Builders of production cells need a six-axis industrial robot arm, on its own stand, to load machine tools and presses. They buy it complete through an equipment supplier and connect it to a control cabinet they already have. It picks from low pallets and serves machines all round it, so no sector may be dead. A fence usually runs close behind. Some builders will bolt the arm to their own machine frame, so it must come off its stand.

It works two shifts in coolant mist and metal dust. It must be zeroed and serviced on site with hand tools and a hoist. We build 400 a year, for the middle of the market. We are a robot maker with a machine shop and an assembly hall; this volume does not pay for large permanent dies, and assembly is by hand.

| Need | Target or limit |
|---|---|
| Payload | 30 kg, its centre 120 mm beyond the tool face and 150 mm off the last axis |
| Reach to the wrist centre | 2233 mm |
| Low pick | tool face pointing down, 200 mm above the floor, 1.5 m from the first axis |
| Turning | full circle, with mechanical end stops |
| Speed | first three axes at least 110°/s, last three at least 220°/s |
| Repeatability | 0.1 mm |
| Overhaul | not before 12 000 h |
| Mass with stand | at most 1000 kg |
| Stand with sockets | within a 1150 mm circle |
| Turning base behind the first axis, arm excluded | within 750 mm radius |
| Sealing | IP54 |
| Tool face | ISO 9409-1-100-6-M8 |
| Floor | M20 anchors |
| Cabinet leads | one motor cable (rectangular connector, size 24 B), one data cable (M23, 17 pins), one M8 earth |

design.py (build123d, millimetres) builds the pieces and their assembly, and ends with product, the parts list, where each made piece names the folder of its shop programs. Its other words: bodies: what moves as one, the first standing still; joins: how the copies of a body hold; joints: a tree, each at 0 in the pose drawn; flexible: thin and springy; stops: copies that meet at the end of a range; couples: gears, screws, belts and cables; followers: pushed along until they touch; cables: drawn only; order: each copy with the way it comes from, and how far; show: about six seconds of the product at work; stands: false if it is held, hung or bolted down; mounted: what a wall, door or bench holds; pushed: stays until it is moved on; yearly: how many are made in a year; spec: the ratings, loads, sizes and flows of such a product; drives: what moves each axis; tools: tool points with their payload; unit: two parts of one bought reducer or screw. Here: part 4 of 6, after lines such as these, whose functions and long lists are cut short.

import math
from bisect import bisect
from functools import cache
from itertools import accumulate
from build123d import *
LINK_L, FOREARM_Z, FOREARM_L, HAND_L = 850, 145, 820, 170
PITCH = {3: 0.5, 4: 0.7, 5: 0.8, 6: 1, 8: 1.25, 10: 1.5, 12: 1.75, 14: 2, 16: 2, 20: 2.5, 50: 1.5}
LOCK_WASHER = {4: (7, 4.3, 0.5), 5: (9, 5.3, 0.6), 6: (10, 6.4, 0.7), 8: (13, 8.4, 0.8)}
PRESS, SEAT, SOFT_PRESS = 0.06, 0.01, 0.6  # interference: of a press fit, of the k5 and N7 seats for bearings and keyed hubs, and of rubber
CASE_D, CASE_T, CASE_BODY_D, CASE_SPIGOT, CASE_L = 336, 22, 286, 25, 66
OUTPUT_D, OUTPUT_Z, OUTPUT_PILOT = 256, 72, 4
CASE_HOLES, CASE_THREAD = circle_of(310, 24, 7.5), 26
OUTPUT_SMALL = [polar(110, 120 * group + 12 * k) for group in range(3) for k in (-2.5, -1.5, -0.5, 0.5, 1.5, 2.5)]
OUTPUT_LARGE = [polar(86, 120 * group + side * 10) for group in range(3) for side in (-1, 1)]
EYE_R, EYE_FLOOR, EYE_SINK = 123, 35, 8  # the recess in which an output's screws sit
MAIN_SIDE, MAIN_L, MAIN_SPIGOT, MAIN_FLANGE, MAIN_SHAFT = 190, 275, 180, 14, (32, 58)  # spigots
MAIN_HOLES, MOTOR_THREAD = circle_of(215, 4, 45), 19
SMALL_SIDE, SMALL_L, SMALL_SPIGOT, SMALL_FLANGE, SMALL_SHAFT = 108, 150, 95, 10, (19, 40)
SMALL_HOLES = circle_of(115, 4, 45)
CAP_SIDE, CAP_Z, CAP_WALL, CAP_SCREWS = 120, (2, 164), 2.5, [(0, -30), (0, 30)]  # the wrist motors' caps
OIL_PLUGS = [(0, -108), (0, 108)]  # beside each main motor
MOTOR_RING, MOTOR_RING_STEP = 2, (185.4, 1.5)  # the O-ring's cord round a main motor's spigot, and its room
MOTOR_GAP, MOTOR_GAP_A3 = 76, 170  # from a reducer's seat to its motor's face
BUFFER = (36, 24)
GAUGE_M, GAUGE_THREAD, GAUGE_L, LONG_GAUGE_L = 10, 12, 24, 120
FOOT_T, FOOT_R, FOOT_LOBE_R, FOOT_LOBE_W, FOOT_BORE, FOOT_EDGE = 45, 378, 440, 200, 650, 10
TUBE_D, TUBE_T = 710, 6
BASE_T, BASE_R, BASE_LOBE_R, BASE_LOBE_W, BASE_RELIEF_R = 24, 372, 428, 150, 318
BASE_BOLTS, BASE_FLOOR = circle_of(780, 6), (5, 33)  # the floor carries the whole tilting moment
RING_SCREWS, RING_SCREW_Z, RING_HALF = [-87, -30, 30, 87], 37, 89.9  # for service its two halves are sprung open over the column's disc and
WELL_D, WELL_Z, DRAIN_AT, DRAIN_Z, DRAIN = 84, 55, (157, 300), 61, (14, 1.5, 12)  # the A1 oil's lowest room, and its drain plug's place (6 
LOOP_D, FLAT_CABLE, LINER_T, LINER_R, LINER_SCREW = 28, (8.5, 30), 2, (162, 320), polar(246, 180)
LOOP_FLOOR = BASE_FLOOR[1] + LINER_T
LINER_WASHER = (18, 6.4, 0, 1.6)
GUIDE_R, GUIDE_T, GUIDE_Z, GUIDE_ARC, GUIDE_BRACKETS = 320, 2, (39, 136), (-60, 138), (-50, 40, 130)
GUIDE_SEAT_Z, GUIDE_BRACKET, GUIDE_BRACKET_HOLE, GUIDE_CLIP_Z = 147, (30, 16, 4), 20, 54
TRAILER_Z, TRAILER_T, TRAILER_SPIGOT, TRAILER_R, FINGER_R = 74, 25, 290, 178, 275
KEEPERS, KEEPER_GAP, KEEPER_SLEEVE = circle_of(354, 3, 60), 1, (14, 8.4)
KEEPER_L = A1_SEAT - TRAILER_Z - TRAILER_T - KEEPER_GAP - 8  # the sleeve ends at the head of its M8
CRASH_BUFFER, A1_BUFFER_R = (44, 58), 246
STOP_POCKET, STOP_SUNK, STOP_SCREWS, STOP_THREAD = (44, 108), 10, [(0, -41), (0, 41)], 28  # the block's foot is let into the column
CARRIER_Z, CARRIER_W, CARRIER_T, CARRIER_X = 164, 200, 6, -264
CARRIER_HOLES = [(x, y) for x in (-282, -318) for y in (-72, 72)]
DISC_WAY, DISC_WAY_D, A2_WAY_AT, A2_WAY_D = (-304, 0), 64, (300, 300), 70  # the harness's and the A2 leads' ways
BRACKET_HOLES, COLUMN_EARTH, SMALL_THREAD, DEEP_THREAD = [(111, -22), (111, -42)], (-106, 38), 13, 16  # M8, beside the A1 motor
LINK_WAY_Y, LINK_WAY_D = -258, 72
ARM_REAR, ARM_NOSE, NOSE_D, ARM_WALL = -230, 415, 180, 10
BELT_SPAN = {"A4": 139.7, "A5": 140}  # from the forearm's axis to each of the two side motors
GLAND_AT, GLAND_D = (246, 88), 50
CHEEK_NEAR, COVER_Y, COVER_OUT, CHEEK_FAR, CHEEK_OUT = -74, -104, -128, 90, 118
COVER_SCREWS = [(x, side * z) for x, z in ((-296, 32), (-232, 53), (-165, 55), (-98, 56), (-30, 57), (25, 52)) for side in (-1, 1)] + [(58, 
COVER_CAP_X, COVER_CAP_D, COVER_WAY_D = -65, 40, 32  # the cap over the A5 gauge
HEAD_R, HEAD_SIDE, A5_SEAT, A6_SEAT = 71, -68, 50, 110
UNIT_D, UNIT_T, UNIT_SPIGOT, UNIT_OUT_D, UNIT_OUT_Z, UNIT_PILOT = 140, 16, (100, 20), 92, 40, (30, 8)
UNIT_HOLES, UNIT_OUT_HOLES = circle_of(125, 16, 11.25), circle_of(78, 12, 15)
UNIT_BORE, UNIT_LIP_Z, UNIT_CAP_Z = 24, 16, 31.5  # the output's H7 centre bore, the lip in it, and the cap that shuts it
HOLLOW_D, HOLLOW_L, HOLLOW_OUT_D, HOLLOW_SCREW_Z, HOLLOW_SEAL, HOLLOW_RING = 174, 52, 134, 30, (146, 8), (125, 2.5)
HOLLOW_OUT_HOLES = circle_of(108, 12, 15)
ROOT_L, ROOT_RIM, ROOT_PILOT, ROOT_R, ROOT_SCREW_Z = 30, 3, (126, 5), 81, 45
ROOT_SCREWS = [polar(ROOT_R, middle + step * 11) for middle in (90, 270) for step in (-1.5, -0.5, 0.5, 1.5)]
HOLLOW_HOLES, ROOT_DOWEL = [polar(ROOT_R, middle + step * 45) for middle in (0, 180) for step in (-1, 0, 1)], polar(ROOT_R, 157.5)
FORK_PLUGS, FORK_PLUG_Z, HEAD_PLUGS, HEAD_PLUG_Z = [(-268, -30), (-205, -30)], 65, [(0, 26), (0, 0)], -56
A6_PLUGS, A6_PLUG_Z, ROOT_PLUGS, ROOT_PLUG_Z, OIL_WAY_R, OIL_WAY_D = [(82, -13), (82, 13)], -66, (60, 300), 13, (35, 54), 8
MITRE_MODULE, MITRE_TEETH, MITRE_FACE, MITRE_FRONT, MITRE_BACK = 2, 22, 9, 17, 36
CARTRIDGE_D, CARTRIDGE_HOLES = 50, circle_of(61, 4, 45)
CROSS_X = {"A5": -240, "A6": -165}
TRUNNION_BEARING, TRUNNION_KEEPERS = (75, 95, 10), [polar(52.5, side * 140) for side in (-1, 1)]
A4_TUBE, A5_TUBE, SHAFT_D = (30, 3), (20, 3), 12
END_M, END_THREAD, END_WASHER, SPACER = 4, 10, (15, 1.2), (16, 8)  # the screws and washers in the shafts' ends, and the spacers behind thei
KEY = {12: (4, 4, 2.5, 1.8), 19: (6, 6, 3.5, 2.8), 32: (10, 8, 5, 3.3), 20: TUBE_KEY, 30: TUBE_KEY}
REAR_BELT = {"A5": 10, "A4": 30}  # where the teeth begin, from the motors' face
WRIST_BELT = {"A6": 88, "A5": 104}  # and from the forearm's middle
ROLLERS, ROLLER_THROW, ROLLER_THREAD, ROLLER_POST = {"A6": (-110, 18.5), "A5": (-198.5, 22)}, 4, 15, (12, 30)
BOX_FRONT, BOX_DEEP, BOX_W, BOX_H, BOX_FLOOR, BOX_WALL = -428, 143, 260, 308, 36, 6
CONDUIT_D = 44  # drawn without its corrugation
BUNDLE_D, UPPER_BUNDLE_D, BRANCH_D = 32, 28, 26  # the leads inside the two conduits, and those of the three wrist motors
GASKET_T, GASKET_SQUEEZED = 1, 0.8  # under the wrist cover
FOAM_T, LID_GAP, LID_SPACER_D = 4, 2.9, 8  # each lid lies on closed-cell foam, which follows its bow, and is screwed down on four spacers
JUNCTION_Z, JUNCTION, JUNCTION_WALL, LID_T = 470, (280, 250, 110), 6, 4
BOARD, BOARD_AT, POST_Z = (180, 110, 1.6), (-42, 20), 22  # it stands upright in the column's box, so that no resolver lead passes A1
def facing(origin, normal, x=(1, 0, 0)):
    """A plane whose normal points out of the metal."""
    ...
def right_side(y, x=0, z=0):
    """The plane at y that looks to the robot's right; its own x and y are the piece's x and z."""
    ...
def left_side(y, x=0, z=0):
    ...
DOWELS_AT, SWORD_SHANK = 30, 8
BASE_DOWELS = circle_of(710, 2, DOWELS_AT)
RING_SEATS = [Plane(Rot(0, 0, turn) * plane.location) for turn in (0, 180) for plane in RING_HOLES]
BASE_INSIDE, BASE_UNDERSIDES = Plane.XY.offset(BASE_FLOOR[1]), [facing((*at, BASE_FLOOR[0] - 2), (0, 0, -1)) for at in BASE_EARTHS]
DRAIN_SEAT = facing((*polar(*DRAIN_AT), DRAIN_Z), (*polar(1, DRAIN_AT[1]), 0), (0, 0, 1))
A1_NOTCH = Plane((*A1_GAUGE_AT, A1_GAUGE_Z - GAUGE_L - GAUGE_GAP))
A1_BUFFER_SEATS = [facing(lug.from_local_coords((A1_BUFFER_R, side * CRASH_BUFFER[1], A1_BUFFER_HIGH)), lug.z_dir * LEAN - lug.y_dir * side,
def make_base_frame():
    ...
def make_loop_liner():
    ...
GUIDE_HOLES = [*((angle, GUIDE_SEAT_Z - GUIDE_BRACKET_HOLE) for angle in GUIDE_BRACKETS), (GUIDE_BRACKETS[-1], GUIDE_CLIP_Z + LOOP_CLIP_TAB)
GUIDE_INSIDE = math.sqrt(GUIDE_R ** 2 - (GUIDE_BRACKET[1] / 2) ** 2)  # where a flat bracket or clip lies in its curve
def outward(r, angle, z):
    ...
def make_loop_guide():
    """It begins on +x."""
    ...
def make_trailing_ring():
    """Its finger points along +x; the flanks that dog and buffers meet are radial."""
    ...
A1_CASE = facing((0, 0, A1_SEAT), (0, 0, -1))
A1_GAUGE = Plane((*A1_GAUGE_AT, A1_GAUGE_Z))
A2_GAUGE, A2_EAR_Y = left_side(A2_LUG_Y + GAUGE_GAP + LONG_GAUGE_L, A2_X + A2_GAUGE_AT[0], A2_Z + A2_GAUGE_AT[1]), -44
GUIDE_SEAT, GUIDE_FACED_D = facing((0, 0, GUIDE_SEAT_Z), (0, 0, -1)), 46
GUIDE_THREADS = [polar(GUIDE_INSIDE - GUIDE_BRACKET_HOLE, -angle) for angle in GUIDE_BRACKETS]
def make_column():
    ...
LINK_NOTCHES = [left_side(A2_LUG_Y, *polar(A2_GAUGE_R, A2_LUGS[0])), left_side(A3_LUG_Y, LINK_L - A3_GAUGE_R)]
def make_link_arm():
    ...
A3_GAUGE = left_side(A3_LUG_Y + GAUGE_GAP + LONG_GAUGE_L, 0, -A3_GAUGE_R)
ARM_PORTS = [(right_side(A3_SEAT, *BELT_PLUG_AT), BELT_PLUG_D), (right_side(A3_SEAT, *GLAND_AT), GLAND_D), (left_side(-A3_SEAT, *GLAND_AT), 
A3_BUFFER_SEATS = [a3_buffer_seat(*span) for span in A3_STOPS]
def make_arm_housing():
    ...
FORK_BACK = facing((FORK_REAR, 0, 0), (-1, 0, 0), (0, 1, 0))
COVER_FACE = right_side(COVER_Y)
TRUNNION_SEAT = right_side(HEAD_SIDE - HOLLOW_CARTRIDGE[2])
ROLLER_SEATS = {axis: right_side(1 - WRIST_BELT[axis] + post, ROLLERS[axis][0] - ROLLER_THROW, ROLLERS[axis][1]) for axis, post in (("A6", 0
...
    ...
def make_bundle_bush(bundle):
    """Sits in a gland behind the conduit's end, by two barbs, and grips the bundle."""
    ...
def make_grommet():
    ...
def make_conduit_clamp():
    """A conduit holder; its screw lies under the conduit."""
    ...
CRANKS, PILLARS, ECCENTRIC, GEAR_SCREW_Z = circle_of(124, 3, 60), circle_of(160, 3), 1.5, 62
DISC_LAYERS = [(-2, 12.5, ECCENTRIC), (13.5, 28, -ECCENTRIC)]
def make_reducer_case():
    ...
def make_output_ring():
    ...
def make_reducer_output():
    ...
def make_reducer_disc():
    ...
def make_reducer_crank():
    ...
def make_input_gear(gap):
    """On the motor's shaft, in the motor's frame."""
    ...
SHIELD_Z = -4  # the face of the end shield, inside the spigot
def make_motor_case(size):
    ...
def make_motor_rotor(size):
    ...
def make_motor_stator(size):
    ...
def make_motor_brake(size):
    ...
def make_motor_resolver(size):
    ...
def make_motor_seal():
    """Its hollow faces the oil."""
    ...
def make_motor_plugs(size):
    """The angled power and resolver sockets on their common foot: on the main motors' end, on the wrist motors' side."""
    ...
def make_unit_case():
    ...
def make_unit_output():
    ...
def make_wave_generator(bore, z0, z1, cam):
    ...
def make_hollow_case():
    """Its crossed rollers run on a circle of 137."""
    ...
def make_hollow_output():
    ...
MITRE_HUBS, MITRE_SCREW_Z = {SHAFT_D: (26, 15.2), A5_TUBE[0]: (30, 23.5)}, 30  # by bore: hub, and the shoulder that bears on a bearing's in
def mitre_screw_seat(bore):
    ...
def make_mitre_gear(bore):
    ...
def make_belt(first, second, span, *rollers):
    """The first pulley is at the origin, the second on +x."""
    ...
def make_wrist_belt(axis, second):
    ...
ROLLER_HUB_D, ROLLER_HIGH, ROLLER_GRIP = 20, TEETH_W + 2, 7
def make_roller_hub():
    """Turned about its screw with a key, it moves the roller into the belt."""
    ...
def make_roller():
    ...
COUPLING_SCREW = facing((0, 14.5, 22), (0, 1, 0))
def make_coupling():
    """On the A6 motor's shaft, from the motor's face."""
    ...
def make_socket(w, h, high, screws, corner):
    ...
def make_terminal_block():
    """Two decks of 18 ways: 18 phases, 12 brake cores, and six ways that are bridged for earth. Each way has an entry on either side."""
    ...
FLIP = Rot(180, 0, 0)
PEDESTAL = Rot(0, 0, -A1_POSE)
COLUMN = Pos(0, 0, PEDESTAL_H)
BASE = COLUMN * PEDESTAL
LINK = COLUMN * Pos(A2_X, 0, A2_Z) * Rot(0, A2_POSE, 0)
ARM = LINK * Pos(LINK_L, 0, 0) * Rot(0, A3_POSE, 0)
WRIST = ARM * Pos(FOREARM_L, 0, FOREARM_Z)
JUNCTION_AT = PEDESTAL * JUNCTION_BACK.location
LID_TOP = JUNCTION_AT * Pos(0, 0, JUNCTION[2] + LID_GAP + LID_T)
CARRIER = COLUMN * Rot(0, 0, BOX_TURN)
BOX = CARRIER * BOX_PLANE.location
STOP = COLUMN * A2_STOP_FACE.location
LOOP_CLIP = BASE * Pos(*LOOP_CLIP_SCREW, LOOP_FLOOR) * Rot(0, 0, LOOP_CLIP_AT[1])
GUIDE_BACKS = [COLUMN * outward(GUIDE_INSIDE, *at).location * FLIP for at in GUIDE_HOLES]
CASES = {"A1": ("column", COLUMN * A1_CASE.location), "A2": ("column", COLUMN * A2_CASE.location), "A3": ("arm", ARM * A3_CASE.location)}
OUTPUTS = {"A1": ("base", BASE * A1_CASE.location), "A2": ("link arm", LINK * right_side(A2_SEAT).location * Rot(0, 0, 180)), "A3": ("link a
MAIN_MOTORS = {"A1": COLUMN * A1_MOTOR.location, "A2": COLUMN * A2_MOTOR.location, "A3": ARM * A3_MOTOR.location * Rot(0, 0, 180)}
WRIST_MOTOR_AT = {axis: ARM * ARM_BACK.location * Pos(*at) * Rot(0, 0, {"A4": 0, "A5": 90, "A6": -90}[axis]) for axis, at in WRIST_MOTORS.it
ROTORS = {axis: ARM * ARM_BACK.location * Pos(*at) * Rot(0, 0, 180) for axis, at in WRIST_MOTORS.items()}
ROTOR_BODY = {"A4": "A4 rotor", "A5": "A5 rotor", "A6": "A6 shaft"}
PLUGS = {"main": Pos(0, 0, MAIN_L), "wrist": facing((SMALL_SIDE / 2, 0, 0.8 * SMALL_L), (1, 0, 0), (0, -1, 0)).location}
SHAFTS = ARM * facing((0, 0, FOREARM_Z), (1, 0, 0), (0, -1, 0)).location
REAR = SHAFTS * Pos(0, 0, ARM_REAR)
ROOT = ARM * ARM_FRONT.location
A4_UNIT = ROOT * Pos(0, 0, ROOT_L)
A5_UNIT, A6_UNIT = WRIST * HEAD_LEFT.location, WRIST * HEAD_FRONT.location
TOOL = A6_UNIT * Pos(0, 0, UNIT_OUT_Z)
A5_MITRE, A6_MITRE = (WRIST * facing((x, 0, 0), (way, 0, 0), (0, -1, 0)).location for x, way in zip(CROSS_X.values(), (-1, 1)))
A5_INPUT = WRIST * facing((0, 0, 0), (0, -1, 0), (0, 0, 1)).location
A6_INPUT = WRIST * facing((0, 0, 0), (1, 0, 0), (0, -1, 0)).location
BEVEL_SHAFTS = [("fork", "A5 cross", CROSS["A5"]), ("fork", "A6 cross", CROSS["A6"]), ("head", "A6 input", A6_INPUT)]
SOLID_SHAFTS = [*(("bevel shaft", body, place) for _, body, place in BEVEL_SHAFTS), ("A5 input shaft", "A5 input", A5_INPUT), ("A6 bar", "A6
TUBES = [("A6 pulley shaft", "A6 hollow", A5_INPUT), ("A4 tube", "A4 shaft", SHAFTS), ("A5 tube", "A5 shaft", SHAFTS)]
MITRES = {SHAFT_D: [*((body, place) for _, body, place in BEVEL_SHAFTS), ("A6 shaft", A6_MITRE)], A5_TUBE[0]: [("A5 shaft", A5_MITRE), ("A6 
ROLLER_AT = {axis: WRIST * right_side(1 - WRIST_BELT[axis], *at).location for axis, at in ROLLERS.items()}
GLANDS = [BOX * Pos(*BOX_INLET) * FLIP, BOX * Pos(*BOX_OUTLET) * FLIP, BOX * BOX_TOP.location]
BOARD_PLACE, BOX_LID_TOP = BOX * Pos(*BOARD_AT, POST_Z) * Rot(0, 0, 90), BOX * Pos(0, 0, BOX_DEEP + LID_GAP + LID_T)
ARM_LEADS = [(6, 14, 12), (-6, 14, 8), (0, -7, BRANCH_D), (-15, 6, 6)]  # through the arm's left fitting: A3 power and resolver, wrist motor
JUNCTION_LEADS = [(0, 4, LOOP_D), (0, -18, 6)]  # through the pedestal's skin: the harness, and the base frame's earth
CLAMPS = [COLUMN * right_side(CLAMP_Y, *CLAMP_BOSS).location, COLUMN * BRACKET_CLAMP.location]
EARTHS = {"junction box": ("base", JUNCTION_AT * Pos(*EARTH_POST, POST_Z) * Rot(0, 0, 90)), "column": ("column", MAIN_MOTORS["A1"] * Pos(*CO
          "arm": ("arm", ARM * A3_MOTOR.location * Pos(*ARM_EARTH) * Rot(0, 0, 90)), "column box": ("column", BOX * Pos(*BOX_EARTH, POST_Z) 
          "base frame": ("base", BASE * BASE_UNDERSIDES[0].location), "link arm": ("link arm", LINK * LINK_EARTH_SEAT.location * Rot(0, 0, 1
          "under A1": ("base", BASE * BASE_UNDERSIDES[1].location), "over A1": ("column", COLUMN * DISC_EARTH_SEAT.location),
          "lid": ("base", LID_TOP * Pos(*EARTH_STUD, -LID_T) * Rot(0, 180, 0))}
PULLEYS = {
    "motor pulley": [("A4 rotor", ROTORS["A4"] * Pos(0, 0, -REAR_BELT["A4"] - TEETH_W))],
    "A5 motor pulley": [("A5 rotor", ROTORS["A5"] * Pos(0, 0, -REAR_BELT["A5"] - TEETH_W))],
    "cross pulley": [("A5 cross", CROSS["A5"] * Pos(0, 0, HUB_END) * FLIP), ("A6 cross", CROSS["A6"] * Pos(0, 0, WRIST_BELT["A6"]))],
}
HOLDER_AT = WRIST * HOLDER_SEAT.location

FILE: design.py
# the seats of the end screws' washers: both ends of the bevel shafts and of the A5 input shaft, the A6 bar's nose, and the two that keep the trunnion's bearing
END_SEATS = [
    *((body, place * end) for _, body, place in BEVEL_SHAFTS for end in (Pos(0, 0, MITRE_FRONT) * FLIP, Pos(0, 0, HUB_END))),
    ("A5 input", A5_INPUT * Pos(0, 0, -A5_INPUT_END) * FLIP), ("A5 input", A5_INPUT * Pos(0, 0, HUB_END)), ("A6 shaft", A6_MITRE * Pos(0, 0, MITRE_BACK + END_BEARING_L)),
    *(("fork", WRIST * TRUNNION_SEAT.location * Pos(*at)) for at in TRUNNION_KEEPERS),
]


def cartridge_bearings(z):
    return [(shaft, body, place * Pos(0, 0, MITRE_BACK + z), f"Bevel shaft-{k}", f"Solid cartridge-{k}") for k, (body, shaft, place) in enumerate(BEVEL_SHAFTS, 1)]


# each ball bearing: the body of its inner ring, that of its outer ring, its place, and the copies that the rings are pressed on and into
BEARING_AT = {
    "6001": cartridge_bearings(0),  # open to the gears' oil
    "6001 2RS": [*cartridge_bearings(36), ("A5 input", "A6 hollow", A5_INPUT * Pos(0, 0, 94), "A5 input shaft-1", "A6 pulley shaft-1")],  # beyond the lip seals, like the 6204: sealed, and greased for life
    "6804": [*(("A5 shaft", "fork", A5_MITRE * Pos(0, 0, MITRE_BACK + z), "A5 tube-1", "Hollow cartridge-1") for z in (0, 43)),
             ("A6 hollow", "head", A5_INPUT * Pos(0, 0, MITRE_BACK), "A6 pulley shaft-1", "Trunnion-1")],
    "6204": [("A6 hollow", "head", A5_INPUT * Pos(0, 0, MITRE_BACK + 36), "A6 pulley shaft-1", "Trunnion-1")],
    "6901": [*(("A6 shaft", "fork", A6_MITRE * Pos(0, 0, MITRE_BACK + z), "A6 bar-1") for z in (0, END_BEARING_L - 6)),  # their outer rings slip into the fork
             ("A5 input", "fork", A5_UNIT * Pos(0, 0, UNIT_LIP_Z), "A5 input shaft-1")],  # its outer ring stands still under its load, and slips into the reducer's output up to the lip
    "6006": [("A4 shaft", "arm", ROOT * Pos(0, 0, ROOT_L - 13), "A4 tube-1")],  # its outer ring floats in the root's H7 bore
    "6807": [("A5 shaft", "A4 shaft", REAR * Pos(0, 0, z), "A5 tube pulley-1", "A4 tube pulley-1") for z in A5_BEARINGS],
    "6811": [("A4 shaft", "arm", REAR * Pos(0, 0, z), "A4 tube pulley-1", "Bearing plate-1") for z in A4_BEARINGS],
    "6815": [("head", "fork", WRIST * TRUNNION_SEAT.offset(-TRUNNION_BEARING[2]).location, None, "Fork-1")],  # the head's floating bearing: the trunnion slips through its inner ring
}


def on(body, place, points=((0, 0),)):
    return [(body, place * Pos(*p)) for p in points]


def over_washer(m, seats):
    """Where heads or nuts bear once a lock washer lies on each seat."""
    return [(body, place * Pos(0, 0, LOCK_WASHER[m][2])) for body, place in seats]


def on_cases(z=0, points=((0, 0),)):
    return [spot for body, place in CASES.values() for spot in on(body, place * Pos(0, 0, z), points)]


def on_outputs(z=0, points=((0, 0),)):
    return [spot for body, place in OUTPUTS.values() for spot in on(body, place * Pos(0, 0, z), points)]


def on_motors(size, z=0, points=((0, 0),)):
    seats = [(CASES[axis][0], place) for axis, place in MAIN_MOTORS.items()] if size == "main" else [("arm", place) for place in WRIST_MOTOR_AT.values()]
    return [spot for body, place in seats for spot in on(body, place * Pos(0, 0, z), points)]


def keys_of(shafts):
    return [(body, place * key_seat(shaft_d_at(name, z), z).location) for name, body, place in shafts for z in KEYS[name]]


def on_keys(hubs, bore, z):
    """Set screws, each with its tip on its hub's key."""
    return [(body, place * key_seat(bore, z).offset(KEY[bore][1] + SET_SCREW[1]).location) for body, place in hubs]


def circlips_on(name, body, place):
    return [(body, place * Pos(0, 0, z)) for z in CIRCLIPS[name][1:]]


def nose_seal(name, body):
    return on(body, SHAFTS * Pos(0, 0, DRIVE_SHAFTS[name][3]) * FLIP)


def bearing_rings(name, outer):
    return [(row[outer], row[2]) for row in BEARING_AT[name]]


# the seats of the lock washers
RING_SCREW_SEATS = [("base", BASE * plane.location) for plane in RING_SEATS]
END_SCREW_SEATS = [(body, place * Pos(0, 0, END_WASHER[1])) for body, place in END_SEATS]
CLIP_SCREW_SEATS, GUIDE_SCREW_SEATS = on("base", LOOP_CLIP * Pos(0, 0, 2)), on("column", COLUMN * GUIDE_SEAT.offset(GUIDE_BRACKET[2]).location, GUIDE_THREADS)
CARRIER_SCREW_SEATS, BRACKET_SCREW_SEATS = on("column", CARRIER * Pos(0, 0, CARRIER_Z + CARRIER_T), CARRIER_HOLES), on("column", MAIN_MOTORS["A1"] * Pos(0, 0, CARRIER_T), BRACKET_HOLES)
EARTH_NUT_SEATS = on("base", LID_TOP, [EARTH_STUD])

PLACES = {
    # pedestal and base
    "Pedestal foot": on("base", PEDESTAL),
    "Pedestal tube": on("base", PEDESTAL * Pos(0, 0, FOOT_T)),
    "Pedestal top": on("base", BASE),
    "Base frame": on("base", BASE),
    "Base ring": [("base", BASE * Rot(0, 0, turn - RING_HALF)) for turn in (0, 180)],
    "Ring seal": [("base", BASE * Rot(0, 0, turn - 90)) for turn in (0, 180)],
    "Ring screw": over_washer(5, RING_SCREW_SEATS),
    "Base dowel": on("base", BASE * Pos(0, 0, -20), BASE_DOWELS[:1]),
    "Sword pin": on("base", BASE * Pos(*BASE_DOWELS[1], -20) * Rot(0, 0, DOWELS_AT)),
    "Base washer": on("base", BASE * Pos(0, 0, BASE_T), BASE_BOLTS),
    "Base bolt": on("base", BASE * Pos(0, 0, BASE_T + 3), BASE_BOLTS),
    "Drain plug": on("base", BASE * DRAIN_SEAT.location),
    # junction box
    "Junction box": on("base", JUNCTION_AT),
    "Junction screw": on("base", JUNCTION_AT * Pos(0, 0, JUNCTION_FLOOR), JUNCTION_HOLES),
    "Resolver board": on("column", BOARD_PLACE),
    "Board screw": on("column", BOARD_PLACE * Pos(0, 0, BOARD[2]), BOARD_HOLES),
    "Lid gasket": on("base", JUNCTION_AT * Pos(0, 0, JUNCTION[2])),
    "Lid spacer": on("base", JUNCTION_AT * Pos(0, 0, JUNCTION[2]), LID_SCREWS) + on("column", BOX * Pos(0, 0, BOX_DEEP), BOX_LID_SCREWS),
    "Junction lid": on("base", LID_TOP * Pos(0, 0, -LID_T)),
    "Lid screw": on("base", LID_TOP, LID_SCREWS),
    "Motor socket": on("base", LID_TOP, [POWER_SOCKET]),
    "Data socket": on("base", LID_TOP, [DATA_SOCKET]),
    "Socket screw": on("base", LID_TOP * Pos(0, 0, 5), SOCKET_HOLES),
    "Earth stud": on("base", LID_TOP * Pos(*EARTH_STUD, -LID_T - LUG_T) * FLIP),
    "Earth nut": over_washer(8, EARTH_NUT_SEATS),
    "Earth lug": list(EARTHS.values()),
    "Earth screw": [(body, place * Pos(0, 0, LUG_T)) for body, place in list(EARTHS.values())[:-1]],
    # links
    "Column": on("column", COLUMN),
    "Link arm": on("link arm", LINK),
    "Arm housing": on("arm", ARM),
    "Wrist root": on("arm", ROOT),
    "Fork": on("fork", WRIST),
    "Cover gasket": on("fork", WRIST * COVER_FACE.location),
    "Wrist cover": on("fork", WRIST * Pos(0, -GASKET_SQUEEZED, 0)),
    "Head": on("head", WRIST),
    "Tool flange": on("flange", TOOL),
    # main reducers, A1 to A3
    "Reducer case": on_cases(),
    "Reducer bearing": on_cases(-23) + on_cases(29),
    "Reducer seal": on_cases(54),
    "Case ring": on_cases(-12),
    "Reducer output": on_outputs(),
    "Output ring": on_outputs(OUTPUT_Z - 0.8),
    "Reducer disc": [spot for z, _, x in DISC_LAYERS for spot in on_outputs(z, [(x, 0)])],
    "Reducer crank": on_outputs(0, CRANKS),
    "Input gear": on("A1 rotor", MAIN_MOTORS["A1"]) + on("A2 rotor", MAIN_MOTORS["A2"]),
    "Long input gear": on("A3 rotor", MAIN_MOTORS["A3"]),
    "Gear screw": [spot for axis in ("A1", "A2") for spot in on(f"{axis} rotor", MAIN_MOTORS[axis] * Pos(0, 0, -MOTOR_GAP - GEAR_SCREW_Z) * FLIP)],
    "Long gear screw": on("A3 rotor", MAIN_MOTORS["A3"] * Pos(0, 0, -MOTOR_GAP_A3 - GEAR_SCREW_Z) * FLIP),
    "Case screw": on_cases(CASE_T, CASE_HOLES),
    "Output screw": on_outputs(OUTPUT_Z + EYE_FLOOR - EYE_SINK, OUTPUT_SMALL),
    "Large output screw": on_outputs(OUTPUT_Z + EYE_FLOOR - EYE_SINK, OUTPUT_LARGE),
    # motors
    "Main motor case": on_motors("main"),
    "Main motor stator": on_motors("main"),
    "Main motor rotor": [(f"{axis} rotor", place) for axis, place in MAIN_MOTORS.items()],
    "Main motor brake": on_motors("main"),
    "Main motor resolver": on_motors("main"),
    "Main motor seal": on_motors("main", SHIELD_Z),
    "Main motor plugs": [(body, place * PLUGS["main"]) for body, place in on_motors("main")],
    "Main motor screw": on_motors("main", MAIN_FLANGE, MAIN_HOLES),
    "Wrist motor case": on_motors("wrist"),
    "Wrist motor stator": on_motors("wrist"),
    "Wrist motor rotor": [(body, ROTORS[axis]) for axis, body in ROTOR_BODY.items()],
    "Wrist motor brake": on_motors("wrist"),
    "Wrist motor resolver": on_motors("wrist"),
    "Wrist motor plugs": [(body, place * PLUGS["wrist"]) for body, place in on_motors("wrist")],
    "Wrist motor screw": on_motors("wrist", SMALL_FLANGE, SMALL_HOLES),
    "Motor ring": on_motors("main", -MOTOR_RING_STEP[1] / 2),
    "Motor cap": on_motors("wrist"),
    "Cap screw": on_motors("wrist", SMALL_L + CAP_WALL, CAP_SCREWS),
    "Oil plug": on_motors("main", 0, OIL_PLUGS) + on("fork", WRIST * FORK_TOP.location, FORK_PLUGS) + on("head", WRIST * HEAD_UNDER.location, HEAD_PLUGS)
    + on("head", WRIST * A6_PLUG_SEAT.location, A6_PLUGS) + [("arm", ROOT * plane.location) for plane in ROOT_PLUG_SEATS],
    # shafts and belts in the arm
    "A4 tube": on("A4 shaft", SHAFTS),
    "A5 tube": on("A5 shaft", SHAFTS),
    "A6 bar": on("A6 shaft", SHAFTS),
    "Steady bush": on("A5 shaft", SHAFTS * Pos(0, 0, STEADY_X)),
    "Bearing plate": on("arm", REAR),
    "A4 tube pulley": on("A4 shaft", REAR),
    "A4 drive bush": on("A4 shaft", REAR),
    "A5 tube pulley": on("A5 shaft", REAR),
    "Motor pulley": PULLEYS["motor pulley"],
    "A5 motor pulley": PULLEYS["A5 motor pulley"],
    "A6 coupling": on("A6 shaft", REAR),
    "A4 motor belt": on("arm", ARM * facing((ARM_REAR + REAR_BELT["A4"], 0, FOREARM_Z), (1, 0, 0), (0, 0, -1)).location),
    "A5 motor belt": on("arm", ARM * facing((ARM_REAR + REAR_BELT["A5"], 0, FOREARM_Z), (1, 0, 0), (0, 1, 0)).location),
    "Root screw": on("arm", A4_UNIT * Pos(0, 0, ROOT_SCREW_Z), ROOT_SCREWS),
    "Root dowel": on("arm", ROOT * Pos(0, 0, -10), [ROOT_DOWEL]),
    # wrist reducers
    "A4 unit case": on("arm", A4_UNIT),
    "A4 unit output": on("fork", A4_UNIT),
    "A4 wave generator": on("A4 shaft", SHAFTS * Pos(0, 0, A4_UNIT_X)),
    "A4 unit ring": on("arm", A4_UNIT * Pos(0, 0, 0.65)) + on("fork", WRIST * FORK_BACK.offset(0.65).location),
    "A4 case screw": on("arm", ROOT * ROOT_SCREW_SEAT.location, HOLLOW_HOLES),
    "A4 output screw": on("fork", A4_UNIT * Pos(0, 0, HOLLOW_SCREW_Z) * FLIP, HOLLOW_OUT_HOLES),
    "Root seal": on("arm", A4_UNIT * Pos(0, 0, HOLLOW_L - HOLLOW_SEAL[1])),
    "Wrist unit case": on("head", A5_UNIT),
    "Wrist unit output": on("fork", A5_UNIT),
    "Wave generator": on("A5 input", A5_INPUT * Pos(0, 0, -A5_SEAT) * FLIP),
    "Wrist unit ring": on("head", A5_UNIT * Pos(0, 0, -10.6)),
    "A6 unit case": on("head", A6_UNIT),
    "A6 unit output": on("flange", A6_UNIT),
    "A6 wave generator": on("A6 input", A6_INPUT * Pos(0, 0, A6_SEAT)),
    "A6 unit ring": on("head", A6_UNIT * Pos(0, 0, -10.6)),
    "Unit screw": on("head", A5_UNIT * Pos(0, 0, UNIT_T), UNIT_HOLES) + on("head", A6_UNIT * Pos(0, 0, UNIT_T), UNIT_HOLES),
    "Cheek screw": on("fork", WRIST * CHEEK_SEAT.location, UNIT_OUT_HOLES),
    "Centring pin": on("fork", WRIST * left_side(CHEEK_FAR - 7).location),
    "Flange screw": on("flange", TOOL * FLANGE_SCREW_SEAT.location, UNIT_OUT_HOLES),
    # gears, shafts and belts in the wrist
    "Solid cartridge": [(body, place * Pos(0, 0, MITRE_BACK)) for body, _, place in BEVEL_SHAFTS],
    "Hollow cartridge": on("fork", A5_MITRE * Pos(0, 0, MITRE_BACK)),
    "Trunnion": on("head", A5_INPUT * Pos(0, 0, MITRE_BACK)),
    "Cartridge screw": [spot for body, _, place in BEVEL_SHAFTS for spot in on(body, place * Pos(0, 0, MITRE_BACK + 44), CARTRIDGE_HOLES)],
    "Long cartridge screw": [spot for body, place in (("fork", A5_MITRE), ("head", A5_INPUT)) for spot in on(body, place * Pos(0, 0, MITRE_BACK) * CARTRIDGE_SCREW_SEAT.location, CARTRIDGE_HOLES)],
    "Bevel shaft": [(body, place) for _, body, place in BEVEL_SHAFTS],
    "A5 input shaft": on("A5 input", A5_INPUT),
    "A6 pulley shaft": on("A6 hollow", A5_INPUT),
    "Mitre gear": MITRES[SHAFT_D],
    "Hollow mitre gear": MITRES[A5_TUBE[0]],
    "Gear set screw": [spot for bore, gears in MITRES.items() for spot in on_keys(gears, bore, MITRE_SCREW_Z)],
    "Cross pulley": PULLEYS["cross pulley"],
    "A5 input pulley": on("A5 input", A5_INPUT * Pos(0, 0, WRIST_BELT["A5"])),
    "A5 wrist belt": on("fork", WRIST * right_side(-WRIST_BELT["A5"], CROSS_X["A5"]).location),
    "A6 wrist belt": on("fork", WRIST * right_side(-WRIST_BELT["A6"], CROSS_X["A6"]).location),
    "Tension roller hub": [("fork", place) for place in ROLLER_AT.values()],
    "Tension roller": [(f"{axis} roller", place) for axis, place in ROLLER_AT.items()],
    "Roller spacer": on("fork", WRIST * ROLLER_SEATS["A5"].location),
    "Roller screw": on("fork", ROLLER_AT["A6"] * Pos(-ROLLER_THROW, 0, ROLLER_GRIP)),
    "Long roller screw": on("fork", ROLLER_AT["A5"] * Pos(-ROLLER_THROW, 0, ROLLER_GRIP)),
    "Key": keys_of(SOLID_SHAFTS),
    "Tube key": keys_of(TUBES),
    "Set screw": [spot for name, z in SET_SCREW_Z.items() for spot in on_keys(PULLEYS[name], SMALL_SHAFT[0], z)] + on("A6 shaft", REAR * COUPLING_SCREW.location),
    "Bearing 6001 inner ring": bearing_rings("6001", 0),
    "Bearing 6001 outer ring": bearing_rings("6001", 1),
    "Bearing 6001 2RS inner ring": bearing_rings("6001 2RS", 0),
    "Bearing 6001 2RS outer ring": bearing_rings("6001 2RS", 1),
    "Bearing 6804 inner ring": bearing_rings("6804", 0),
    "Bearing 6804 outer ring": bearing_rings("6804", 1),
    "Bearing 6204 inner ring": bearing_rings("6204", 0),
    "Bearing 6204 outer ring": bearing_rings("6204", 1),
    "Bearing 6901 inner ring": bearing_rings("6901", 0),
    "Bearing 6901 outer ring": bearing_rings("6901", 1),
    "Bearing 6006 inner ring": bearing_rings("6006", 0),
    "Bearing 6006 outer ring": bearing_rings("6006", 1),
    "Bearing 6807 inner ring": bearing_rings("6807", 0),
    "Bearing 6807 outer ring": bearing_rings("6807", 1),
    "Bearing 6811 inner ring": bearing_rings("6811", 0),
    "Bearing 6811 outer ring": bearing_rings("6811", 1),
    "Bearing 6815 inner ring": bearing_rings("6815", 0),
    "Bearing 6815 outer ring": bearing_rings("6815", 1),
    "End cap": on("fork", A5_UNIT * Pos(0, 0, UNIT_CAP_Z)) + on("flange", A6_UNIT * Pos(0, 0, UNIT_CAP_Z)),
    "End washer": END_SEATS,
    "End screw": over_washer(END_M, END_SCREW_SEATS),
    "Hub spacer": [(body, place * Pos(0, 0, WRIST_BELT["A6"] - SPACER[1])) for _, body, place in BEVEL_SHAFTS] + on("A5 input", A5_UNIT * Pos(0, 0, UNIT_LIP_Z - SPACER[1])),
    "Inner spacer": on("A6 shaft", A6_MITRE * Pos(0, 0, MITRE_BACK + 6)),
    "Outer spacer": on("fork", A6_MITRE * Pos(0, 0, MITRE_BACK + 6)),
    "End shim": on("fork", A6_MITRE * Pos(0, 0, MITRE_BACK + END_BEARING_L)),
    "Lock screw": on("fork", WRIST * END_LOCK.offset(END_LOCK_L).location),
    "Circlip 20": circlips_on("A5 tube", "A5 shaft", SHAFTS),
    "Circlip 30": circlips_on("A4 tube", "A4 shaft", SHAFTS),
    "Circlip 35": circlips_on("A5 tube pulley", "A5 shaft", REAR),
    "Circlip 55": circlips_on("A4 tube pulley", "A4 shaft", REAR),
    "A4 tube seal": on("arm", ROOT * Pos(0, 0, 7 - ROOT_PILOT[1]) * FLIP),
    "A5 tube seal": nose_seal("A4 tube", "A4 shaft"),
    "A6 bar seal": nose_seal("A5 tube", "A5 shaft"),
    "Cross shaft seal": [(body, place * Pos(0, 0, MITRE_BACK + 29)) for body, _, place in BEVEL_SHAFTS],
    "Trunnion seal": on("head", A5_INPUT * Pos(0, 0, MITRE_BACK + 30)) + on("fork", A5_MITRE * Pos(0, 0, MITRE_BACK + 37)),
    "A5 input seal": on("A6 hollow", A5_INPUT * Pos(0, 0, 88)),
    "Cartridge ring": [(body, place * Pos(0, 0, MITRE_BACK + sum(NOSE_RING[1:]) / 2)) for body, *_, place in (*BEVEL_SHAFTS, ("head", A5_INPUT), ("fork", A5_MITRE))],
    "Cover screw": on("fork", WRIST * COVER_SEAT.offset(GASKET_SQUEEZED).location, COVER_SCREWS),
    "Cover cap": on("fork", WRIST * COVER_CAP.offset(GASKET_SQUEEZED).location),
    # stops and zeroing gauges
    "Stop block": on("column", STOP),
    "Stop screw": on("column", STOP * Pos(0, 0, STOP_SCREW_Z), STOP_SCREWS),
    "Buffer": [("column", STOP * plane.location) for plane in STOP_SEATS] + [("arm", ARM * plane.location) for plane in A3_BUFFER_SEATS],
    "Crash buffer": [("base", BASE * plane.location) for plane in A1_BUFFER_SEATS],

    "Wrist buffer": [("fork", WRIST * plane.location) for plane in A5_BUFFER_SEATS],
    "Trailing ring": on("trailing ring", BASE * Pos(0, 0, TRAILER_Z) * Rot(0, 0, 180)),
    "Keeper sleeve": on("column", COLUMN * A1_CASE.location, KEEPERS),
    "Keeper screw": on("column", COLUMN * A1_CASE.offset(KEEPER_L).location, KEEPERS),
    "Gauge": [("column", COLUMN * A1_GAUGE.location), ("fork", WRIST * A4_GAUGE.location), ("fork", WRIST * A5_GAUGE.location), ("head", HOLDER_AT * A6_GAUGE.location)],
    "Long gauge": [("column", COLUMN * A2_GAUGE.location), ("arm", ARM * A3_GAUGE.location)],
    "Notch pin": [("base", BASE * A1_NOTCH.location), *(("link arm", LINK * plane.location) for plane in LINK_NOTCHES), ("arm", A4_UNIT * Pos(*A4_NOTCH_AT, HOLLOW_L)), ("head", WRIST * A5_NOTCH.location), ("flange", TOOL * A6_NOTCH.location)],
    "Gauge holder": on("head", HOLDER_AT),
    "Gauge holder screw": on("head", HOLDER_AT * Pos(0, 0, HOLDER_SCREW_Z), HOLDER_SCREWS),
    # the column's box, and the conduits' fittings
    "Box carrier": on("column", CARRIER),
    "Carrier screw": over_washer(8, CARRIER_SCREW_SEATS),
    "Column box": on("column", BOX),
    "Box gasket": on("column", BOX * Pos(0, 0, BOX_DEEP)),
    "Column box lid": on("column", BOX_LID_TOP * Pos(0, 0, -LID_T)),
    "Terminal block": on("column", BOX * Pos(0, TERMINAL_Y, POST_Z)),
    "Box screw": on("column", BOX * Pos(0, 0, POST_Z + TERMINAL_FOOT), TERMINAL_POSTS),
    "Box foot screw": on("column", BOX * BOX_BOTTOM.offset(CARRIER_T).location, BOX_FOOT_HOLES),
    "Box lid screw": on("column", BOX_LID_TOP, BOX_LID_SCREWS),
    "Gland": [("column", place) for place in GLANDS],
    "Gland nut": [("column", place * Pos(0, 0, -BOX_WALL) * FLIP) for place in GLANDS],
    "Arm gland": [("arm", ARM * plane.location) for plane, _ in ARM_PORTS[1:3]],
    "Belt plug": [("arm", ARM * plane.location) for plane, _ in ARM_PORTS[::3]],
    "Grommet": [("link arm", LINK * facing((x, LINK_WAY_Y, 0), (way, 0, 0), (0, 1, 0)).location) for x, way in ((EYE_R + 8, -1), (LINK_L - EYE_R - 8, 1))],
    "Junction bush": on("base", JUNCTION_AT * Pos(*TUBE_WAY[:2], JUNCTION_FLOOR)),
    "Hose clip": on("base", LOOP_CLIP) + on("column", GUIDE_BACKS[-1]),
    "Clip screw": over_washer(6, CLIP_SCREW_SEATS),
    "Loop liner": on("base", BASE * BASE_INSIDE.location),
    "Liner washer": on("base", BASE * Pos(*LINER_SCREW, LOOP_FLOOR)),
    "Liner screw": on("base", BASE * Pos(*LINER_SCREW, LOOP_FLOOR + LINER_WASHER[-1])),
    "Loop guide": on("column", COLUMN * Rot(0, 0, GUIDE_ARC[0])),
    "Guide bracket": [("column", COLUMN * Rot(0, 0, angle) * Pos(GUIDE_INSIDE, 0, GUIDE_SEAT_Z)) for angle in GUIDE_BRACKETS],
    "Guide bracket screw": over_washer(6, GUIDE_SCREW_SEATS),
    "Guide screw": [("column", COLUMN * outward(GUIDE_R + GUIDE_T, *at).location) for at in GUIDE_HOLES],
    "Guide nut": [("column", back * Pos(0, 0, t)) for back, t in zip(GUIDE_BACKS, (*[GUIDE_BRACKET[2]] * len(GUIDE_BRACKETS), 2))],
    "Harness bush": on("column", CARRIER * Pos(*DISC_WAY, CARRIER_Z + CARRIER_T)),
    "Gland insert": on("column", GLANDS[0] * Pos(0, 0, GLAND_HIGH)),
    "Bundle bush": on("column", GLANDS[1]) + on("arm", ARM * ARM_PORTS[1][0].location),
    "Upper bundle bush": on("column", GLANDS[2]),
    "Lead bush": on("column", COLUMN * left_side(186, *A2_WAY_AT).location),
    "Arm insert": on("arm", ARM * ARM_PORTS[2][0].offset(GLAND_HIGH).location),
    "Conduit bracket": on("column", COLUMN),
    "Bracket screw": over_washer(8, BRACKET_SCREW_SEATS),
    "Conduit clamp": [("column", place) for place in CLAMPS],
    "Clamp screw": on("column", CLAMPS[0] * Pos(0, 0, CLAMP_FOOT)),
    "Holder screw": on("column", CLAMPS[1] * Pos(0, 0, CLAMP_FOOT)),
    "Holder nut": on("column", CLAMPS[1] * Pos(0, 0, -CARRIER_T) * FLIP),
    # lock washers
    "M4 lock washer": END_SCREW_SEATS,
    "M5 lock washer": RING_SCREW_SEATS,
    "M6 lock washer": GUIDE_SCREW_SEATS + CLIP_SCREW_SEATS,
    "M8 lock washer": CARRIER_SCREW_SEATS + BRACKET_SCREW_SEATS + EARTH_NUT_SEATS,
}


def copies(name, piece):
    return [place * piece for _, place in PLACES[name]]


if __name__ == "__main__":
    assembly = Compound(children=[
        *copies("Pedestal foot", make_pedestal_foot()),  # Pedestal foot
        *copies("Pedestal tube", make_pedestal_tube()),  # Pedestal tube
        *copies("Pedestal top", make_pedestal_top()),  # Pedestal top
        *copies("Base frame", make_base_frame()),  # Base frame
        *copies("Base ring", make_base_ring()),  # Base ring
        *copies("Ring seal", make_ring_seal()),  # Ring seal
        *copies("Ring screw", button_screw(5, 12)),  # Ring screw
        *copies("Base dowel", make_dowel(12, 40)),  # Base dowel
        *copies("Sword pin", make_sword_pin()),  # Sword pin
        *copies("Base washer", ring_of(37, 21, 0, 3)),  # Base washer
        *copies("Base bolt", hexagon_bolt(20, 50, 30, 12.5)),  # Base bolt
        *copies("Drain plug", set_screw(DRAIN[0], DRAIN[2])),  # Drain plug
        *copies("Junction box", make_junction_box()),  # Junction box
        *copies("Junction screw", cap_screw(6, 20)),  # Junction screw
        *copies("Resolver board", make_resolver_board()),  # Resolver board
        *copies("Board screw", cap_screw(3, 8)),  # Board screw
        *copies("Lid gasket", make_lid_gasket()),  # Lid gasket
        *copies("Lid spacer", ring_of(LID_SPACER_D, 5.3, 0, LID_GAP)),  # Lid spacer
        *copies("Junction lid", make_junction_lid()),  # Junction lid
        *copies("Lid screw", cap_screw(5, 16)),  # Lid screw
        *copies("Motor socket", make_socket(120, 42, 30, POWER_HOLES, 6)),  # Motor socket
        *copies("Data socket", make_socket(26, 26, 30, DATA_HOLES, 12)),  # Data socket
        *copies("Socket screw", cap_screw(4, 10)),  # Socket screw
        *copies("Earth stud", hexagon_bolt(8, 25, 13, 5.3)),  # Earth stud
        *copies("Earth nut", hexagon_nut(8, 13, 6.8)),  # Earth nut
        *copies("Earth lug", make_lug()),  # Earth lug
        *copies("Earth screw", cap_screw(8, 12)),  # Earth screw
        *copies("Column", make_column()),  # Column
        *copies("Link arm", make_link_arm()),  # Link arm
        *copies("Arm housing", make_arm_housing()),  # Arm housing
        *copies("Wrist root", make_wrist_root()),  # Wrist root
        *copies("Fork", make_fork()),  # Fork
        *copies("Cover gasket", make_cover_gasket()),  # Cover gasket
        *copies("Wrist cover", make_wrist_cover()),  # Wrist cover
        *copies("Head", make_head()),  # Head
        *copies("Tool flange", make_tool_flange()),  # Tool flange
        *copies("Reducer case", make_reducer_case()),  # Reducer case
        *copies("Reducer bearing", ring_of(260, 216.06, 0, 20)),  # Reducer bearing
        *copies("Reducer seal", make_lip_seal(OUTPUT_D - 3 * SOFT_PRESS, 272 + SOFT_PRESS, 10)),  # Reducer seal
        *copies("Case ring", Torus(142.1, 1.5)),  # Case ring
        *copies("Reducer output", make_reducer_output()),  # Reducer output
        *copies("Output ring", make_output_ring()),  # Output ring
        *copies("Reducer disc", make_reducer_disc()),  # Reducer disc
        *copies("Reducer crank", make_reducer_crank()),  # Reducer crank
        *copies("Input gear", make_input_gear(MOTOR_GAP)),  # Input gear
        *copies("Long input gear", make_input_gear(MOTOR_GAP_A3)),  # Long input gear
        *copies("Gear screw", cap_screw(8, 100)),  # Gear screw
        *copies("Long gear screw", cap_screw(8, 200)),  # Long gear screw
        *copies("Case screw", cap_screw(12, 45)),  # Case screw
        *copies("Output screw", cap_screw(10, 45)),  # Output screw
        *copies("Large output screw", cap_screw(14, 50)),  # Large output screw
        *copies("Main motor case", make_motor_case("main")),  # Main motor case
        *copies("Main motor stator", make_motor_stator("main")),  # Main motor stator
        *copies("Main motor rotor", make_motor_rotor("main")),  # Main motor rotor
        *copies("Main motor brake", make_motor_brake("main")),  # Main motor brake
        *copies("Main motor resolver", make_motor_resolver("main")),  # Main motor resolver
        *copies("Main motor seal", make_motor_seal()),  # Main motor seal
        *copies("Main motor plugs", make_motor_plugs("main")),  # Main motor plugs
        *copies("Main motor screw", cap_screw(12, 30)),  # Main motor screw
        *copies("Wrist motor case", make_motor_case("wrist")),  # Wrist motor case
        *copies("Wrist motor stator", make_motor_stator("wrist")),  # Wrist motor stator
        *copies("Wrist motor rotor", make_motor_rotor("wrist")),  # Wrist motor rotor
        *copies("Wrist motor brake", make_motor_brake("wrist")),  # Wrist motor brake
        *copies("Wrist motor resolver", make_motor_resolver("wrist")),  # Wrist motor resolver
        *copies("Wrist motor plugs", make_motor_plugs("wrist")),  # Wrist motor plugs
        *copies("Wrist motor screw", cap_screw(8, 25)),  # Wrist motor screw
        *copies("Motor ring", Torus((MAIN_SPIGOT + MOTOR_RING) / 2, MOTOR_RING / 2)),  # Motor ring
        *copies("Motor cap", make_motor_cap()),  # Motor cap
        *copies("Cap screw", cap_screw(4, 10)),  # Cap screw
        *copies("Oil plug", make_oil_plug()),  # Oil plug
        *copies("A4 tube", make_a4_tube()),  # A4 tube
        *copies("A5 tube", make_a5_tube()),  # A5 tube
        *copies("A6 bar", make_a6_bar()),  # A6 bar
        *copies("Steady bush", ring_of(13.95, SHAFT_D + 0.07, 0, 15)),  # Steady bush
        *copies("Bearing plate", make_bearing_plate()),  # Bearing plate
        *copies("A4 tube pulley", make_a4_tube_pulley()),  # A4 tube pulley
        *copies("A4 drive bush", make_a4_drive_bush()),  # A4 drive bush
        *copies("A5 tube pulley", make_a5_tube_pulley()),  # A5 tube pulley
        *copies("Motor pulley", make_motor_pulley()),  # Motor pulley
        *copies("A5 motor pulley", make_a5_motor_pulley()),  # A5 motor pulley
        *copies("A6 coupling", make_coupling()),  # A6 coupling
        *copies("A4 motor belt", make_belt("A4 tube", "A4 motor", BELT_SPAN["A4"])),  # A4 motor belt
        *copies("A5 motor belt", make_belt("A5 tube", "A5 motor", BELT_SPAN["A5"])),  # A5 motor belt
        *copies("Root screw", cap_screw(6, 90)),  # Root screw
        *copies("Root dowel", make_dowel(6, 50)),  # Root dowel
        *copies("A4 unit case", make_hollow_case()),  # A4 unit case
        *copies("A4 unit output", make_hollow_output()),  # A4 unit output
        *copies("A4 wave generator", make_wave_generator(A4_TUBE[0], 0, 28, 5)),  # A4 wave generator
        *copies("A4 unit ring", Torus(HOLLOW_RING[0] / 2, HOLLOW_RING[1] / 2)),  # A4 unit ring
        *copies("A4 case screw", cap_screw(6, 35)),  # A4 case screw
        *copies("A4 output screw", cap_screw(6, 35)),  # A4 output screw
        *copies("Root seal", make_lip_seal(HOLLOW_OUT_D - 2 * SOFT_PRESS, HOLLOW_SEAL[0] + SOFT_PRESS, 7)),  # Root seal
        *copies("Wrist unit case", make_unit_case()),  # Wrist unit case
        *copies("Wrist unit output", make_unit_output()),  # Wrist unit output
        *copies("Wave generator", make_wave_generator(SHAFT_D, -22, HUB_END - A6_SEAT, -18)),  # Wave generator
        *copies("Wrist unit ring", Torus(UNIT_SPIGOT[0] / 2 - 0.75, 1)),  # Wrist unit ring
        *copies("A6 unit case", make_unit_case()),  # A6 unit case
        *copies("A6 unit output", make_unit_output()),  # A6 unit output
        *copies("A6 wave generator", make_wave_generator(SHAFT_D, -22, HUB_END - A6_SEAT, -18)),  # A6 wave generator
        *copies("A6 unit ring", Torus(UNIT_SPIGOT[0] / 2 - 0.75, 1)),  # A6 unit ring
        *copies("Unit screw", cap_screw(5, 25)),  # Unit screw
        *copies("Cheek screw", cap_screw(6, 30)),  # Cheek screw
        *copies("Centring pin", make_centring_pin()),  # Centring pin
        *copies("Flange screw", cap_screw(6, 25)),  # Flange screw
        *copies("Solid cartridge", make_solid_cartridge()),  # Solid cartridge
        *copies("Hollow cartridge", make_hollow_cartridge()),  # Hollow cartridge
        *copies("Trunnion", make_trunnion()),  # Trunnion
        *copies("Cartridge screw", cap_screw(5, 16)),  # Cartridge screw
        *copies("Long cartridge screw", cap_screw(5, 20)),  # Long cartridge screw
        *copies("Bevel shaft", make_bevel_shaft()),  # Bevel shaft
        *copies("A5 input shaft", make_a5_input_shaft()),  # A5 input shaft
        *copies("A6 pulley shaft", make_a6_pulley_shaft()),  # A6 pulley shaft
        *copies("Mitre gear", make_mitre_gear(SHAFT_D)),  # Mitre gear
        *copies("Hollow mitre gear", make_mitre_gear(A5_TUBE[0])),  # Hollow mitre gear
        *copies("Gear set screw", set_screw(*SET_SCREW)),  # Gear set screw
        *copies("Cross pulley", make_cross_pulley()),  # Cross pulley
        *copies("A5 input pulley", make_a5_input_pulley()),  # A5 input pulley
        *copies("A5 wrist belt", make_wrist_belt("A5", "A5 input")),  # A5 wrist belt
        *copies("A6 wrist belt", make_wrist_belt("A6", "A6 hollow")),  # A6 wrist belt
        *copies("Tension roller hub", make_roller_hub()),  # Tension roller hub
        *copies("Tension roller", make_roller()),  # Tension roller
        *copies("Roller spacer", ring_of(ROLLER_POST[0], 6.2, 0, ROLLER_POST[1])),  # Roller spacer
        *copies("Roller screw", cap_screw(6, 20)),  # Roller screw
        *copies("Long roller screw", cap_screw(6, 50)),  # Long roller screw
        *copies("Key", make_key(SHAFT_D)),  # Key
        *copies("Tube key", make_key(A5_TUBE[0])),  # Tube key
        *copies("Set screw", set_screw(*SET_SCREW)),  # Set screw
        *copies("Bearing 6001 inner ring", inner_ring("6001")),  # Bearing 6001 inner ring
        *copies("Bearing 6001 outer ring", outer_ring("6001")),  # Bearing 6001 outer ring
        *copies("Bearing 6001 2RS inner ring", inner_ring("6001")),  # Bearing 6001 2RS inner ring
        *copies("Bearing 6001 2RS outer ring", outer_ring("6001")),  # Bearing 6001 2RS outer ring
        *copies("Bearing 6804 inner ring", inner_ring("6804")),  # Bearing 6804 inner ring
        *copies("Bearing 6804 outer ring", outer_ring("6804")),  # Bearing 6804 outer ring
        *copies("Bearing 6204 inner ring", inner_ring("6204")),  # Bearing 6204 inner ring
        *copies("Bearing 6204 outer ring", outer_ring("6204")),  # Bearing 6204 outer ring
        *copies("Bearing 6901 inner ring", inner_ring("6901")),  # Bearing 6901 inner ring
        *copies("Bearing 6901 outer ring", outer_ring("6901")),  # Bearing 6901 outer ring
        *copies("Bearing 6006 inner ring", inner_ring("6006")),  # Bearing 6006 inner ring
        *copies("Bearing 6006 outer ring", outer_ring("6006")),  # Bearing 6006 outer ring
        *copies("Bearing 6807 inner ring", inner_ring("6807")),  # Bearing 6807 inner ring
        *copies("Bearing 6807 outer ring", outer_ring("6807")),  # Bearing 6807 outer ring
        *copies("Bearing 6811 inner ring", inner_ring("6811")),  # Bearing 6811 inner ring
        *copies("Bearing 6811 outer ring", outer_ring("6811")),  # Bearing 6811 outer ring
        *copies("Bearing 6815 inner ring", inner_ring("6815")),  # Bearing 6815 inner ring
        *copies("Bearing 6815 outer ring", outer_ring("6815")),  # Bearing 6815 outer ring
        *copies("End cap", make_plug(UNIT_BORE + SOFT_PRESS, 5, UNIT_BORE + SOFT_PRESS, 1)),  # End cap
        *copies("End washer", ring_of(END_WASHER[0], 4.3, 0, END_WASHER[1])),  # End washer
        *copies("End screw", button_screw(END_M, 10)),  # End screw
        *copies("Hub spacer", ring_of(SPACER[0] - 0.5, SHAFT_D + 0.1, 0, SPACER[1])),  # Hub spacer
        *copies("Inner spacer", ring_of(15, SHAFT_D + 0.1, 0, END_BEARING_L - 12)),  # Inner spacer
        *copies("Outer spacer", ring_of(END_BEARING_D - 0.04, 19, 0, END_BEARING_L - 12)),  # Outer spacer
        *copies("End shim", ring_of(END_BEARING_D - 0.4, 19, 0, END_SHIM)),  # End shim
        *copies("Lock screw", set_screw(8, END_LOCK_L)),  # Lock screw
        *copies("Circlip 20", make_circlip(20)),  # Circlip 20
        *copies("Circlip 30", make_circlip(30)),  # Circlip 30
        *copies("Circlip 35", make_circlip(35)),  # Circlip 35
        *copies("Circlip 55", make_circlip(55)),  # Circlip 55
        *copies("A4 tube seal", make_shaft_seal(A4_TUBE[0], 40, 7)),  # A4 tube seal
        *copies("A5 tube seal", make_shaft_seal(A5_TUBE[0], *TUBE_SEALS["A4 tube"])),  # A5 tube seal
        *copies("A6 bar seal", make_shaft_seal(SHAFT_D, *TUBE_SEALS["A5 tube"])),  # A6 bar seal
        *copies("Cross shaft seal", make_shaft_seal(15, 24, 5)),  # Cross shaft seal
        *copies("Trunnion seal", make_shaft_seal(A5_TUBE[0], 28, 4)),  # Trunnion seal
        *copies("A5 input seal", make_shaft_seal(SHAFT_D, 19, 5)),  # A5 input seal
        *copies("Cartridge ring", Torus(NOSE_RING[0] / 2 + 1, 1)),  # Cartridge ring
        *copies("Cover screw", cap_screw(5, 20)),  # Cover screw
        *copies("Cover cap", make_plug(COVER_WAY_D + SOFT_PRESS, 6, COVER_CAP_D, 1.5)),  # Cover cap
        *copies("Stop block", make_stop_block()),  # Stop block
        *copies("Stop screw", cap_screw(16, 45)),  # Stop screw
        *copies("Buffer", make_buffer(*BUFFER, 8, 10)),  # Buffer
        *copies("Crash buffer", make_buffer(*CRASH_BUFFER, 8, 10)),  # Crash buffer
        *copies("Wrist buffer", make_buffer(24, 9, 5, 5)),  # Wrist buffer
        *copies("Trailing ring", make_trailing_ring()),  # Trailing ring
        *copies("Keeper sleeve", ring_of(*KEEPER_SLEEVE, 0, KEEPER_L)),  # Keeper sleeve
        *copies("Keeper screw", cap_screw(8, 50)),  # Keeper screw
        *copies("Gauge", make_gauge(GAUGE_L)),  # Gauge
        *copies("Long gauge", make_gauge(LONG_GAUGE_L)),  # Long gauge
        *copies("Notch pin", make_notch_pin()),  # Notch pin
        *copies("Gauge holder", make_gauge_holder()),  # Gauge holder
        *copies("Gauge holder screw", cap_screw(5, 20)),  # Gauge holder screw
        *copies("Box carrier", make_box_carrier()),  # Box carrier
        *copies("Carrier screw", cap_screw(8, 25)),  # Carrier screw
        *copies("Column box", make_column_box()),  # Column box
        *copies("Box gasket", make_box_gasket()),  # Box gasket
        *copies("Column box lid", make_column_box_lid()),  # Column box lid
        *copies("Terminal block", make_terminal_block()),  # Terminal block
        *copies("Box screw", button_screw(6, 12)),  # Box screw
        *copies("Box foot screw", button_screw(6, 16)),  # Box foot screw
        *copies("Box lid screw", button_screw(5, 16)),  # Box lid screw
        *copies("Gland", make_gland()),  # Gland
        *copies("Gland nut", hexagon_nut(GLAND_D, 55, GLAND_NUT_T)),  # Gland nut
        *copies("Arm gland", snap_fitting(GLAND_D, GLAND_BODY)),  # Arm gland
        *copies("Belt plug", make_belt_plug()),  # Belt plug
        *copies("Grommet", make_grommet()),  # Grommet
        *copies("Junction bush", make_bush(TUBE_WAY[2], JUNCTION_FLOOR + TUBE_T + 1, JUNCTION_LEADS)),  # Junction bush
        *copies("Hose clip", make_hose_clip()),  # Hose clip
        *copies("Clip screw", cap_screw(6, 16)),  # Clip screw
        *copies("Loop liner", make_loop_liner()),  # Loop liner
        *copies("Liner washer", ring_of(*LINER_WASHER)),  # Liner washer
        *copies("Liner screw", button_screw(6, 12)),  # Liner screw
        *copies("Loop guide", make_loop_guide()),  # Loop guide
        *copies("Guide bracket", make_angle_bracket()),  # Guide bracket
        *copies("Guide bracket screw", cap_screw(6, 12)),  # Guide bracket screw
        *copies("Guide screw", button_screw(6, 16)),  # Guide screw
        *copies("Guide nut", make_lock_nut(6, 10, 5.2, 7)),  # Guide nut
        *copies("Harness bush", make_bush(CARRIER_WAY_D, CARRIER_T, [(0, 0, LOOP_D)])),  # Harness bush
        *copies("Gland insert", make_bush(CONDUIT_D, GLAND_HIGH + GLAND_THREAD, [(0, 0, LOOP_D)])),  # Gland insert
        *copies("Bundle bush", make_bundle_bush(BUNDLE_D)),  # Bundle bush
        *copies("Upper bundle bush", make_bundle_bush(UPPER_BUNDLE_D)),  # Upper bundle bush
        *copies("Lead bush", make_bush(A2_WAY_D, 34, [(0, 6, 12), (0, -6, 8)])),  # Lead bush

        *copies("Arm insert", make_bush(CONDUIT_D, GLAND_HIGH + SNAP_L, ARM_LEADS)),  # Arm insert
        *copies("Conduit bracket", make_conduit_bracket()),  # Conduit bracket
        *copies("Bracket screw", cap_screw(8, 20)),  # Bracket screw
        *copies("Conduit clamp", make_conduit_clamp()),  # Conduit clamp
        *copies("Clamp screw", cap_screw(8, 20)),  # Clamp screw
        *copies("Holder screw", cap_screw(8, 25)),  # Holder screw
        *copies("Holder nut", make_lock_nut(8, 13, 6.8, 9.2)),  # Holder nut
        *copies("M4 lock washer", make_lock_washer(4)),  # M4 lock washer
        *copies("M5 lock washer", make_lock_washer(5)),  # M5 lock washer
        *copies("M6 lock washer", make_lock_washer(6)),  # M6 lock washer
        *copies("M8 lock washer", make_lock_washer(8)),  # M8 lock washer
    ])


# ================================================================ the product
ORANGE, BLACK, STEEL, BLACKENED, RUBBER = "#ee6a12 paint", "#111213 paint", "steel", "blackened steel", "black rubber"
CYCLOIDAL = "two-stage cycloidal reducer, 3100 N m, 129:1 or 141:1, with main bearings, seals and input gear"
HOLLOW_UNIT = "hollow strain wave reducer, size 32, 80:1, high-torque series (153 N m rated, 217 mean, 395 peak), with seals and an output bearing of crossed rollers for 850 N m of tilt"
WRIST_UNIT = "strain wave reducer, size 32, 80:1, high-torque series (153 N m rated, 217 mean, 395 peak), with crossed-roller bearing and seal"
FLANGE_UNIT = "strain wave reducer, size 32, 50:1, high-torque series (99 N m rated, 140 mean, 281 peak), with crossed-roller bearing and seal"
TENSION_ROLLER = "toothed belt tension roller HTD 5M, 20 teeth, on ball bearings, with eccentric hub"
MAIN_SERVO = "AC servo motor 600 V 4.9 kW, 27 N m at standstill, 15.5 N m at 3000 rpm, with 24 V brake, resolver, temperature sensor and oil-tight shaft seal"
WRIST_SERVO = "AC servo motor 600 V 1.2 kW, 3.8 N m, 3000 rpm, with 24 V brake, resolver and temperature sensor"


def made(folder, material, finish, **more):
    return {"folder": folder, "material": material, "finish": finish, **more}


def bought(what, finish, material, grams, threads=None):
    return {"bought": what, "finish": finish, "material": material, "grams": grams, **({"threads": threads} if threads else {})}


def xyz(place, *point):
    return [round(v, 4) for v in (place * Pos(*point)).position]


def along(place, *direction):
    return [round(v, 6) for v in (place * Pos(*direction)).position - place.position]


def threads_at(plane, points, m, depth):
    return [{"male": False, "d": m, "pitch": PITCH[m], "from": xyz(plane.location, *p, 0), "to": xyz(plane.location, *p, -depth)} for p in points]


def mitre_thread(bore):
    plane, wall = mitre_screw_seat(bore)
    return threads_at(plane, [(0, 0)], SET_SCREW[0], wall)


def stud(m, length, pitch=None):
    return [{"male": True, "d": m, "pitch": pitch or PITCH[m], "from": [0, 0, 0], "to": [0, 0, -length]}]


def named(name, *numbers):
    return [f"{name}-{k}" for k in numbers or range(1, len(PLACES[name]) + 1)]


def place_of(copy):
    name, _, number = copy.rpartition("-")
    return PLACES[name][int(number) - 1][1]


def share(name, k, of=3):
    """The k-th of the equal sets in which a piece's copies come."""
    count = len(PLACES[name]) // of
    return named(name, *range(k * count + 1, (k + 1) * count + 1))


def put(what, travel=None, way=(0, 0, 1), frame=None):
    """One step; way is where it comes from, in the frame given or in the first copy's own."""
    what = [what] if isinstance(what, str) else what
    return {"put": what, **({"from": along(frame or place_of(what[0]), *way), "travel": travel} if travel else {})}
